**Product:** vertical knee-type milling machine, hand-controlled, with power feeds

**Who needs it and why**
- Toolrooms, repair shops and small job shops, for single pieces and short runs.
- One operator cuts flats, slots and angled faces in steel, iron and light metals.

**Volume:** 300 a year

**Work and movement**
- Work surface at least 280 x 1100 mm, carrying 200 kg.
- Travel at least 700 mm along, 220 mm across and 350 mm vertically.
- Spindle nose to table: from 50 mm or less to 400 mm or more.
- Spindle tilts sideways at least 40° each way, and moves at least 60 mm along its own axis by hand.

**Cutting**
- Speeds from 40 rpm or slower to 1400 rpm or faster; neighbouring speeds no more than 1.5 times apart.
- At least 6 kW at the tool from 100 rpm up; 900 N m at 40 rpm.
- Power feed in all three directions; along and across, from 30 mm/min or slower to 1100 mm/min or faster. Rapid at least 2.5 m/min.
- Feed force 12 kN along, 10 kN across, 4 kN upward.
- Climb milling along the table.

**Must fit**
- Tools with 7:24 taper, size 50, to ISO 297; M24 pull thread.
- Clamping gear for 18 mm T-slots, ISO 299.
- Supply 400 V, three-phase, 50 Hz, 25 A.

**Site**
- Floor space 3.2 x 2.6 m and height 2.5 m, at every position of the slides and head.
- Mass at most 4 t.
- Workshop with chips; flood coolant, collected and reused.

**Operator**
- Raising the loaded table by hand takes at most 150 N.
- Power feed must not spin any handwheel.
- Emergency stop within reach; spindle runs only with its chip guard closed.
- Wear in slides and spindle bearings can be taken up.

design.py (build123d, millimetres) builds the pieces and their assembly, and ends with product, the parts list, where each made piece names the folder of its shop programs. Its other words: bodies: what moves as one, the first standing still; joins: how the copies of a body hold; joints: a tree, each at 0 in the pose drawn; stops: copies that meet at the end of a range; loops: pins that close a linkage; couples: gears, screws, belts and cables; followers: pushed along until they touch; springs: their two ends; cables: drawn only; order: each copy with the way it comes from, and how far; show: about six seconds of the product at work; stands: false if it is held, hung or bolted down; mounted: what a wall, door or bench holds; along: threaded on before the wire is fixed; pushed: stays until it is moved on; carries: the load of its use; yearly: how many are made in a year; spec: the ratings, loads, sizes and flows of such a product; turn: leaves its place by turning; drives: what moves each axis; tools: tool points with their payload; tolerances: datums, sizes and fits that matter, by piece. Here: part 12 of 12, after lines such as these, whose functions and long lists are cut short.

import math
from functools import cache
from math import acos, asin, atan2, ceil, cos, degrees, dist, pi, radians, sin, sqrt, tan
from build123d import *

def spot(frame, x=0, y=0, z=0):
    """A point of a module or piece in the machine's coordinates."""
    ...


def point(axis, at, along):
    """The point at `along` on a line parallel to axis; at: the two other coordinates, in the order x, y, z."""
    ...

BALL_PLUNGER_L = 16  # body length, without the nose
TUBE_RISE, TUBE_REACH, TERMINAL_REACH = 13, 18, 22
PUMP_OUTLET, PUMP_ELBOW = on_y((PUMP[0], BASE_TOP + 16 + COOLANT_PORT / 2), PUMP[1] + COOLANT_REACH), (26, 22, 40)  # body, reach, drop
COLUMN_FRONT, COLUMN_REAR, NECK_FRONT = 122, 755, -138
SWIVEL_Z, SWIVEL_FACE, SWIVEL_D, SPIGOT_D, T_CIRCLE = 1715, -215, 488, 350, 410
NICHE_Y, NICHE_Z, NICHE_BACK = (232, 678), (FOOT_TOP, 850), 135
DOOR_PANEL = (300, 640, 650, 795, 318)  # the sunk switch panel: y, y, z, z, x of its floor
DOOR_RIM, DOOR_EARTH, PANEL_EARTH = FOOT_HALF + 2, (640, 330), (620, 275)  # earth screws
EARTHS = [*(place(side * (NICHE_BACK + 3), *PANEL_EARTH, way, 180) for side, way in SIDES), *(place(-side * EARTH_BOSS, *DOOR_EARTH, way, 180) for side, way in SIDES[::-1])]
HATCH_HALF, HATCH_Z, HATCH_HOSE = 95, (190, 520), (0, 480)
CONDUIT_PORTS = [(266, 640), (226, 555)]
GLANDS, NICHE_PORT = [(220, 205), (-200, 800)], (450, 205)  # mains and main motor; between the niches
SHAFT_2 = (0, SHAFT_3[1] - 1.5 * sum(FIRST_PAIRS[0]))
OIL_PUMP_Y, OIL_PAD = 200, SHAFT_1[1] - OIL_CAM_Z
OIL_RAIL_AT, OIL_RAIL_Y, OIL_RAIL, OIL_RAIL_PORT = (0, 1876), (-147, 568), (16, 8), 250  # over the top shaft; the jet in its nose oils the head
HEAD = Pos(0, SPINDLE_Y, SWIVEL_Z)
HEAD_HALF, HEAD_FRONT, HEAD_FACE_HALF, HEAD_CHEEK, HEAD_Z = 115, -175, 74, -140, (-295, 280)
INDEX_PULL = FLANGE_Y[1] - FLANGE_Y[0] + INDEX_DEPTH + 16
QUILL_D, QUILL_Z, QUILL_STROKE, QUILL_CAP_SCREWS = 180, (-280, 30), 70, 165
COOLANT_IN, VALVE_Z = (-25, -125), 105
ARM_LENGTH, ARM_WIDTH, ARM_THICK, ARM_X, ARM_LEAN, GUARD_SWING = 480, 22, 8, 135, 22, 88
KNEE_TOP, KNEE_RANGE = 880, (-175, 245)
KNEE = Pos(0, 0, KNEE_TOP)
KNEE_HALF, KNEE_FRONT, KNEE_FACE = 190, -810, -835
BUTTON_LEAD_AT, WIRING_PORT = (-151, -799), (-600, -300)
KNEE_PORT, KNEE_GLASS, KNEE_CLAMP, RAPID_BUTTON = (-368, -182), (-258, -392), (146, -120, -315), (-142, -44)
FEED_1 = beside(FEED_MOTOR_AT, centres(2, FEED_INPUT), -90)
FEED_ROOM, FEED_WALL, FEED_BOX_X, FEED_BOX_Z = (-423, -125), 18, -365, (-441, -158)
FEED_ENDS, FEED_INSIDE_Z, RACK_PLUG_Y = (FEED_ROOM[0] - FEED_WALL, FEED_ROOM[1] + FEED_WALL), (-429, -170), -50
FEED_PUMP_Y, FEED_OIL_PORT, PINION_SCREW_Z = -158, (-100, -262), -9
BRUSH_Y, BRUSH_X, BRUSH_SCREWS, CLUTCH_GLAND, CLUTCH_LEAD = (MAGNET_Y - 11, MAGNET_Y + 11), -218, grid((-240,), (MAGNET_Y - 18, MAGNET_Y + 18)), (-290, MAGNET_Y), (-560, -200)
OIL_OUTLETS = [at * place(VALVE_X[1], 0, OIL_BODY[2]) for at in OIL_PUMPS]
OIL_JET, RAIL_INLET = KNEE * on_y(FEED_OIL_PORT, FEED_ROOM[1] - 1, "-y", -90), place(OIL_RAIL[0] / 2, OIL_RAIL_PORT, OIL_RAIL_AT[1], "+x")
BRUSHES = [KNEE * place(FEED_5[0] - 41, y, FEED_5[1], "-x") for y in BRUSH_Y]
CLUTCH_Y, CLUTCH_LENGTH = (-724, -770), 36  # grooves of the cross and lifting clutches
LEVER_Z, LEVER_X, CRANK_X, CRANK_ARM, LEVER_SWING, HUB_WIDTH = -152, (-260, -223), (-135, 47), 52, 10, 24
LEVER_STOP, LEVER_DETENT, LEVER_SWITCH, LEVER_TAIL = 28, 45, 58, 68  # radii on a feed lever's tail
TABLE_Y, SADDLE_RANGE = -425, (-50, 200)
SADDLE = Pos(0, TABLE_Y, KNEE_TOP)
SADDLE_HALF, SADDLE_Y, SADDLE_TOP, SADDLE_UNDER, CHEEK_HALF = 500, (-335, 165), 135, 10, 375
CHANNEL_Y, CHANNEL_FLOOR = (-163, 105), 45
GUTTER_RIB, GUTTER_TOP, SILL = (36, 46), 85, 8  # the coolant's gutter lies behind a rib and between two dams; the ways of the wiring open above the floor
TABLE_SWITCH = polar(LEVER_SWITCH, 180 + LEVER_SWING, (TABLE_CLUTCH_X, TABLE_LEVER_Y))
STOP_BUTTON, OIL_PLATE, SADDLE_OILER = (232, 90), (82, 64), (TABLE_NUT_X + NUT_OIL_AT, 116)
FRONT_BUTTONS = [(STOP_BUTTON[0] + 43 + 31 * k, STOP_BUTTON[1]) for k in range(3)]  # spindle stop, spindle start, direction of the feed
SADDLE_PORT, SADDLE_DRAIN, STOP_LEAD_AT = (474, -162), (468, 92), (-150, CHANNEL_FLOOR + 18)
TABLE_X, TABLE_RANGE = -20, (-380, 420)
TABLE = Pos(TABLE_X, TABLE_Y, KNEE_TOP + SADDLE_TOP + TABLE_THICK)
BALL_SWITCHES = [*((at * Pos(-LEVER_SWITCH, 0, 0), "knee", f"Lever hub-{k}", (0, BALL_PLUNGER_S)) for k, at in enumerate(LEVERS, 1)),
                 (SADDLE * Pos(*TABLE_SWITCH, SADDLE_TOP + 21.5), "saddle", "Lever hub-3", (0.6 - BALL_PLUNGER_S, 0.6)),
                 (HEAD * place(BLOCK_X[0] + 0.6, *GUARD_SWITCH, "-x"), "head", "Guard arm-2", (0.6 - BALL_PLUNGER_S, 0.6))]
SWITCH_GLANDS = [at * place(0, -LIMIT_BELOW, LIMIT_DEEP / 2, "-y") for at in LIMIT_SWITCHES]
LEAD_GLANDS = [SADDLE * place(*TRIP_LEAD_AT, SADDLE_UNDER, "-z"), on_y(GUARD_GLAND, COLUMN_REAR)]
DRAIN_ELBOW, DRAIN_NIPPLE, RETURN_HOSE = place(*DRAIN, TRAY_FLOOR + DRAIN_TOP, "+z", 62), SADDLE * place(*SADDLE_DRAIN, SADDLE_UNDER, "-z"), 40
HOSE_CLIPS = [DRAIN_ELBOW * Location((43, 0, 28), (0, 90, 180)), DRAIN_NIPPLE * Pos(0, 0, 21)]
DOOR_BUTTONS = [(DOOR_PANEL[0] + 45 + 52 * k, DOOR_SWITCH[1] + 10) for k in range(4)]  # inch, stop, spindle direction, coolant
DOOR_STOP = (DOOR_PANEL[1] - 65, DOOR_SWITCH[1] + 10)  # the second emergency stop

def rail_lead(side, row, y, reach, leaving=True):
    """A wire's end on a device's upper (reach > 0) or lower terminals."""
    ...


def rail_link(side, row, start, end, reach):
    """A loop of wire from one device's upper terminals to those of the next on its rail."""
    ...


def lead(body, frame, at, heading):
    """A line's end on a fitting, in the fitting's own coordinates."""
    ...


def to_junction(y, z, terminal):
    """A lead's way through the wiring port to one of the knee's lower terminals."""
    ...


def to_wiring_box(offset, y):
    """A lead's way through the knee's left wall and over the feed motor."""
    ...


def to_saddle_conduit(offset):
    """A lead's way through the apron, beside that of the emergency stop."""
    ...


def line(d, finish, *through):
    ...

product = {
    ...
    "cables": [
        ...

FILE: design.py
        line(10, "grey plastic", ("knee", spot(KNEE, KNEE_HALF, *KNEE_PORT), (-1, 0, 0)), *(("knee", spot(KNEE, 157, y, -195), (0, -1, 0)) for y in (-410, -490)),
             ("knee", spot(KNEE, 130, -565, -260), (0, -0.6, -1)), *to_junction(WIRING_PORT[0] + 17, -303, 46)),  # from the knee's conduit to its terminals
        line(12, "grey plastic", rail_lead(1, 0, 430, -30), *(("frame", (side * NICHE_BACK, NICHE_PORT[0] - 18.5, NICHE_PORT[1]), (-1, 0, 0)) for side in (1, -1)),
             rail_lead(-1, 0, 430, -30, False)),  # between the two rows of terminals: feed motor, pump and 24 V
        *(line(6, "black plastic", *rail_link(*link)) for link in (
            *((1, 2, a, b, (42, 42)) for a, b in ((325, 381), (381, 437), (437, 490))),  # the infeed, from breaker to breaker
            (1, 1, 520, 590, (50, 62)),  # 24 V to the safety relay
            (-1, 2, 325, 372, (42, 42)), (-1, 2, 425, 560, (42, 50)),  # forward to reverse contactor, brake contactor to its module
            (-1, 1, 430, 595, (42, 38)))),  # interface relays to the feed contactors
        *(line(6, "black plastic", rail_lead(side, *start), rail_lead(side, *end, False)) for side, start, end in (
            (1, (2, 490, -42), (1, 590, 62)), (1, (1, 590, -62), (0, 540, 30)),  # control breaker, supply, terminals
            (1, (1, 520, -50), (0, 505, 30)),  # safety relay
            (1, (2, 381, -42), (0, 425, 30)), (1, (2, 437, -42), (0, 450, 30)),  # breakers of feed motor and pump
            (-1, (2, 560, -50), (0, 540, 30)),  # brake module
            (-1, (1, 595, -38), (0, 530, 30)),  # interface relays
            *((-1, (2, 325 + 50 * k, -42), (1, 380 + 50 * k, 38)) for k in range(3)),  # spindle contactors to the small ones
            *((-1, (1, 380 + 50 * k, -38), (0, 380 + 50 * k, 30)) for k in range(3)))),
        *(line(5, "grey plastic", rail_lead(-1, 0, 510 + 6 * k, 30), ("frame", (-270, 632 + 6 * k, 480), (0, 0, 1)), ("left door", (-275, y + 30, z - 90), (0, -0.7, 0.7)),
               ("left door", (40 - DOOR_PANEL[4], y, z - 10), (0, 0, 1))) for k, (y, z) in enumerate([*DOOR_BUTTONS, DOOR_STOP])),  # to the door's buttons
        *(line(10, "grey plastic", rail_lead(1, 0, 400 - 25 * k, 30), ("frame", (x, NICHE_Y[0] + 10, z - 25), (0, -1, 0.5)), ("frame", (x, COLUMN_FRONT + 12, z), (0, -1, 0)))
          for k, (x, z) in enumerate(CONDUIT_PORTS)),  # from the terminals into the two conduits
        line(6, "grey plastic", ("saddle", spot(SADDLE, *SADDLE_PORT, SADDLE_UNDER + 12), (0, 0, 1)), ("saddle", spot(SADDLE, SADDLE_PORT[0] - 6, SADDLE_PORT[1], CHANNEL_FLOOR + SILL + 5), (-0.7, 0, 0.7)),
             ("saddle", spot(SADDLE, 430, *STOP_LEAD_AT), (-1, 0, 0)), ("saddle", spot(SADDLE, 345, *STOP_LEAD_AT), (-1, 0, 0)), ("saddle", spot(SADDLE, 290, -215, 60), (-0.4, -1, 0.2)),
             ("saddle", spot(SADDLE, STOP_BUTTON[0], SADDLE_Y[0] + 42, STOP_BUTTON[1]), (0, -1, 0))),  # emergency stop
        *(line(3, "grey plastic", *(("saddle", spot(SADDLE, x, SADDLE_Y[0] + y, z + 6), heading) for x, y, heading in ((a + 4, 42, (0, 1, 0)), ((a + b) / 2, 55, (1, 0, 0)), (b - 4, 42, (0, -1, 0)))))
          for (a, z), (b, _) in zip([STOP_BUTTON, *FRONT_BUTTONS], FRONT_BUTTONS)),  # the other cores of its cable go on to the buttons beside it
        line(3, "grey plastic", *(("saddle", spot(SADDLE, x, SADDLE_Y[0] + y, STOP_BUTTON[1] - 6), heading) for x, y, heading in (
            (FRONT_BUTTONS[2][0] - 4, 42, (0, 1, 0)), (FRONT_BUTTONS[0][0], 64, (-1, 0, 0)), (STOP_BUTTON[0] + 6, 42, (0, -1, 0))))),  # and come back from the direction switch
        line(5, "grey plastic", ("knee", spot(KNEE, RAPID_BUTTON[0], KNEE_FACE + 40, RAPID_BUTTON[1] - 10), (0, 0, -1)), ("knee", spot(KNEE, *BUTTON_LEAD_AT, -186), (0, 0, -1)),
             ("knee", spot(KNEE, -125, -795, -205), (1, 0, 0)), ("knee", spot(KNEE, -30, -780, -196), (1, 0.2, 0)), ("knee", spot(KNEE, 135, -625, -280), (0.5, 1, -0.3)),
             *to_junction(WIRING_PORT[0], -292, -6)),  # rapid button
        *(line(4, "#9ab02c plastic", rail_lead(side, 0, 545, -30), ("frame", (side * (NICHE_BACK + 18), 565, PANEL_EARTH[1]), (-side, 1, 0)), lead("frame", at, (TERMINAL_REACH, 0, 3.5), (-1, 0, 0)))
          for side, at in zip((1, -1), EARTHS)),  # earth of column and panels
        *(line(4, "#9ab02c plastic", rail_lead(side, 0, 490, -30), ("frame", (side * 230, 540, 270), (side, 0.6, 0)), lead(body, at, (TERMINAL_REACH, 0, 3.5), (-1, 0, 0)))
          for side, body, at in zip((1, -1), ("right door", "left door"), EARTHS[2:])),  # earth of the doors
        *(line(2.5, "black plastic", lead("knee", at, (0, 0, 46), (0, 0, 1)), ("knee", spot(KNEE, CLUTCH_GLAND[0], CLUTCH_GLAND[1] + side, FEED_INSIDE_Z[1]), (0, 0, 1))) for at, side in zip(BRUSHES, (-1.3, 1.3))),
        line(6, "grey plastic", ("knee", spot(KNEE, *CLUTCH_GLAND, FEED_INSIDE_Z[1]), (0, 0, 1)), ("knee", spot(KNEE, *CLUTCH_GLAND, FEED_BOX_Z[1] + 20), (0, 0, 1)),
             ("knee", spot(KNEE, -262, -410, -122), (0.4, -1, -0.3)), ("knee", spot(KNEE, -248, -500, -170), (0.1, -1, -0.5)), ("knee", spot(KNEE, -KNEE_HALF, *CLUTCH_LEAD), (1, 0, 0)),
             ("knee", spot(KNEE, -155, *CLUTCH_LEAD), (1, 0, 0)), ("knee", spot(KNEE, -30, -565, -188), (1, 0, 0)), ("knee", spot(KNEE, 122, -600, -245), (1, -0.3, -1)),
             *to_junction(WIRING_PORT[0], -283, 6)),  # to the clutches' brushes; their coils return through the frame
        line(6, "black plastic", lead("knee", SWITCH_GLANDS[0], (0, 0, -8), (0, 0, 1)), lead("knee", SWITCH_GLANDS[0], (0, 0, 22), (0, 0, 1)), ("knee", spot(KNEE, -232, -110, -140), (0, -1, 0)),
             ("knee", spot(KNEE, -232, -440, -140), (0, -1, 0)), *to_wiring_box(6, -545)),  # knee's limit switch
        line(6, "black plastic", lead("knee", SWITCH_GLANDS[1], (0, 0, -8), (0, 0, 1)), lead("knee", SWITCH_GLANDS[1], (0, 0, 22), (0, 0, 1)), ("knee", spot(KNEE, -262, -530, -192), (0.5, -1, -0.2)),
             *to_wiring_box(-6, -580)),  # cross feed's limit switch
        *(line(4, "black plastic", lead("knee", at, (0, 0, -2 * BALL_PLUNGER_L), (0, 0, -1)), ("knee", spot(KNEE, -155, y, LEVER_Z - LEVER_SWITCH), (1, 0, 0)), ("knee", spot(KNEE, -30, y, -196), (1, 0.1, 0)),
               ("knee", spot(KNEE, 135, -630, z), (0.5, 1, -0.3)), *to_junction(WIRING_PORT[0] - 12, z, terminal))
          for (at, *_), y, z, terminal in zip(BALL_SWITCHES, CLUTCH_Y, (-298, -314), (-30, -42))),  # lever switches
        line(4, "black plastic", lead("saddle", BALL_SWITCHES[2][0], (0, 0, -2 * BALL_PLUNGER_L), (0, 0, -1)), ("saddle", spot(SADDLE, *TABLE_SWITCH, 95), (0, 0, -1)),
             *to_saddle_conduit(-4.5)),  # table lever's switch
        line(6, "black plastic", lead("saddle", SWITCH_GLANDS[2], (0, 0, -8), (0, 0, 1)), lead("saddle", SWITCH_GLANDS[2], (0, 0, 22), (0, 0, 1)), ("saddle", spot(SADDLE, -330, 285, 110), (-0.6, -0.5, -1)),
             ("saddle", spot(SADDLE, -460, 150, -2), (0, -1, 0)), ("saddle", spot(SADDLE, -460, -170, -2), (0, -1, 0)), ("saddle", spot(SADDLE, -435, -245, -40), (1, -0.4, 0)),
             lead("saddle", LEAD_GLANDS[0], (0, 0, 22), (0, 0, -1)), lead("saddle", LEAD_GLANDS[0], (0, 0, -38), (0, 0, -1)), *to_saddle_conduit(5.5)),  # table's limit switch
        line(4, "black plastic", lead("head", BALL_SWITCHES[3][0], (0, 0, -2 * BALL_PLUNGER_L), (0, 0, -1)), ("head", spot(HEAD, 194, 115, 85), (0, 0, 1)), ("head", spot(HEAD, 135, 115, 240), (-0.3, 0.2, 1)),
             ("frame", (20, -60, 1985), (-0.3, 1, 0)), ("frame", (-90, 560, 1975), (-0.3, 1, -0.3)), ("frame", (-185, 665, 1850), (0, 0.5, -1)), ("frame", (-244, 790, 1000), (0, 0, -1)),
             ("frame", (-230, 810, 765), (0.5, 0, -1)), lead("frame", LEAD_GLANDS[1], (0, 0, 22), (0, 0, -1)), lead("frame", LEAD_GLANDS[1], (0, 0, -70), (0, 0, -1)),
             ("frame", (-NICHE_BACK - 40, 650, 480), (0, 0, -1)), rail_lead(-1, 0, 546, 30, False)),  # guard switch
        line(6, "copper", lead("frame", OIL_OUTLETS[0], (TUBE_REACH, 0, TUBE_RISE), (1, 0, 0)), ("frame", (170, OIL_PUMP_Y, SHAFT_2[1]), (0, 0, 1)),
             ("frame", (170, OIL_RAIL_PORT, SWIVEL_Z), (0, 0, 1)), lead("frame", RAIL_INLET, (0, 0, TUBE_RISE + 6), (0, 0, -1))),  # oil to the rail
        line(6, "copper", lead("knee", OIL_OUTLETS[1], (TUBE_REACH, 0, TUBE_RISE), (1, 0, 0)), ("knee", spot(KNEE, -42, FEED_PUMP_Y + 7, FEED_1[1]), (0, 0, 1)),
             lead("knee", OIL_JET, (TUBE_REACH, 0, TUBE_RISE), (-1, 0, 0))),  # oil to the knee's gear train
        line(RETURN_HOSE, "black rubber", lead("saddle", HOSE_CLIPS[1], (0, 0, -9), (0, 0, 1)), ("frame", (490, -170, 480), (0.05, 0.55, -0.83)), ("frame", (500, -5, 185), (-0.3, 0, -1)),
             ("frame", (385, -195, 168), (-0.7, -0.7, 0)), lead("frame", HOSE_CLIPS[0], (0, 0, -9), (0, 0, -1))),  # coolant return
        line(18, "zinc steel", ("frame", (CONDUIT_PORTS[0][0], COLUMN_FRONT - 28, CONDUIT_PORTS[0][1] - 55), (0, 0, -1)), ("knee", (370, -290, 385), (0.3, -1, 0.1)),
             ("saddle", spot(SADDLE, *SADDLE_PORT, SADDLE_UNDER - 70), (0, 0, 1))),  # conduit to the saddle
        line(18, "zinc steel", ("frame", (CONDUIT_PORTS[1][0], COLUMN_FRONT - 28, CONDUIT_PORTS[1][1] - 55), (0, 0, -1)), ("knee", (260, -150, 385), (0, -1, 0.1)),
             ("knee", spot(KNEE, KNEE_HALF + 28, KNEE_PORT[0], KNEE_PORT[1] - 55), (0, 0, 1))),  # conduit to the knee
        line(16, "zinc steel", lead("frame", PUMP_OUTLET, (PUMP_ELBOW[2], 0, PUMP_ELBOW[1]), (1, 0, 0)), ("frame", (0, COLUMN_REAR - 75, HATCH_HOSE[1] - 80), (0, 0, 1)),
             ("frame", point("y", HATCH_HOSE, COLUMN_REAR), (0, 1, 0)), ("frame", (-230, 790, 1000), (0, 0, 1)),
             ("frame", (-200, 660, 1850), (0, -0.5, 1)), ("frame", (-20, 40, 1985), (0.1, -1, 0.2)), ("head", (-15, -340, 2150), (0, -1, 0)), ("head", spot(HEAD, *COOLANT_IN, HEAD_Z[1] + 30), (0, 0, -1))),  # coolant to the head
    ],
    "show": [
        {"move": {"guard arm": GUARD_SWING, "knee clamp": 40, "saddle clamp": 90, "table clamp": 90}, "seconds": 1},
        {"move": {"knee": 130, "saddle": 55, "table": -250, "spindle": 360}, "seconds": 1.5},
        {"move": {"table": 250, "spindle": 1440}, "seconds": 2.5, "steady": True},
        {"move": {"knee": 0, "saddle": 0, "table": 0, "guard arm": 0, "index pin": INDEX_PULL}, "seconds": 1.5},
        {"move": {"head": 30, "quill": -QUILL_STROKE}, "seconds": 1.5},
    ],
    "spec": {
        "grams": 3100000,
        "size": [1980, 2310, 2180],
        "volts": 400, "watts": 9800,
        "work": [{"drive": drive, "by": "motor", "out": drive, "travel": span[1] - span[0], "newtons": force, "rated": rated}
                 for drive, span, force, rated in (("table", TABLE_RANGE, 15000, 15000), ("saddle", SADDLE_RANGE, 12000, 12000), ("knee", KNEE_RANGE, 5000, 25000))],
        "loads": [{"on": "Table-1", "newtons": 2500, "way": [0, 0, -1], "at": spot(TABLE)}, {"joint": "table", "newtons": 15000}, {"joint": "saddle", "newtons": 12000},
                  {"joint": "knee", "newtons": 5000}, {"joint": "spindle", "newton_metres": 320}],
        "flows": [{"of": "water", "bar": 0.5, "in": spot(HEAD, *COOLANT_IN, HEAD_Z[1]), "out": spot(HEAD, -HEAD_HALF - 20, 40, -200), "open": {"coolant valve": 0}, "shut": {"coolant valve": 90}, "bore": 6}],
        "mates": [["Spindle-1", "BT50 spindle"], ["Table-1", "T-slot 18"]],
    },
}
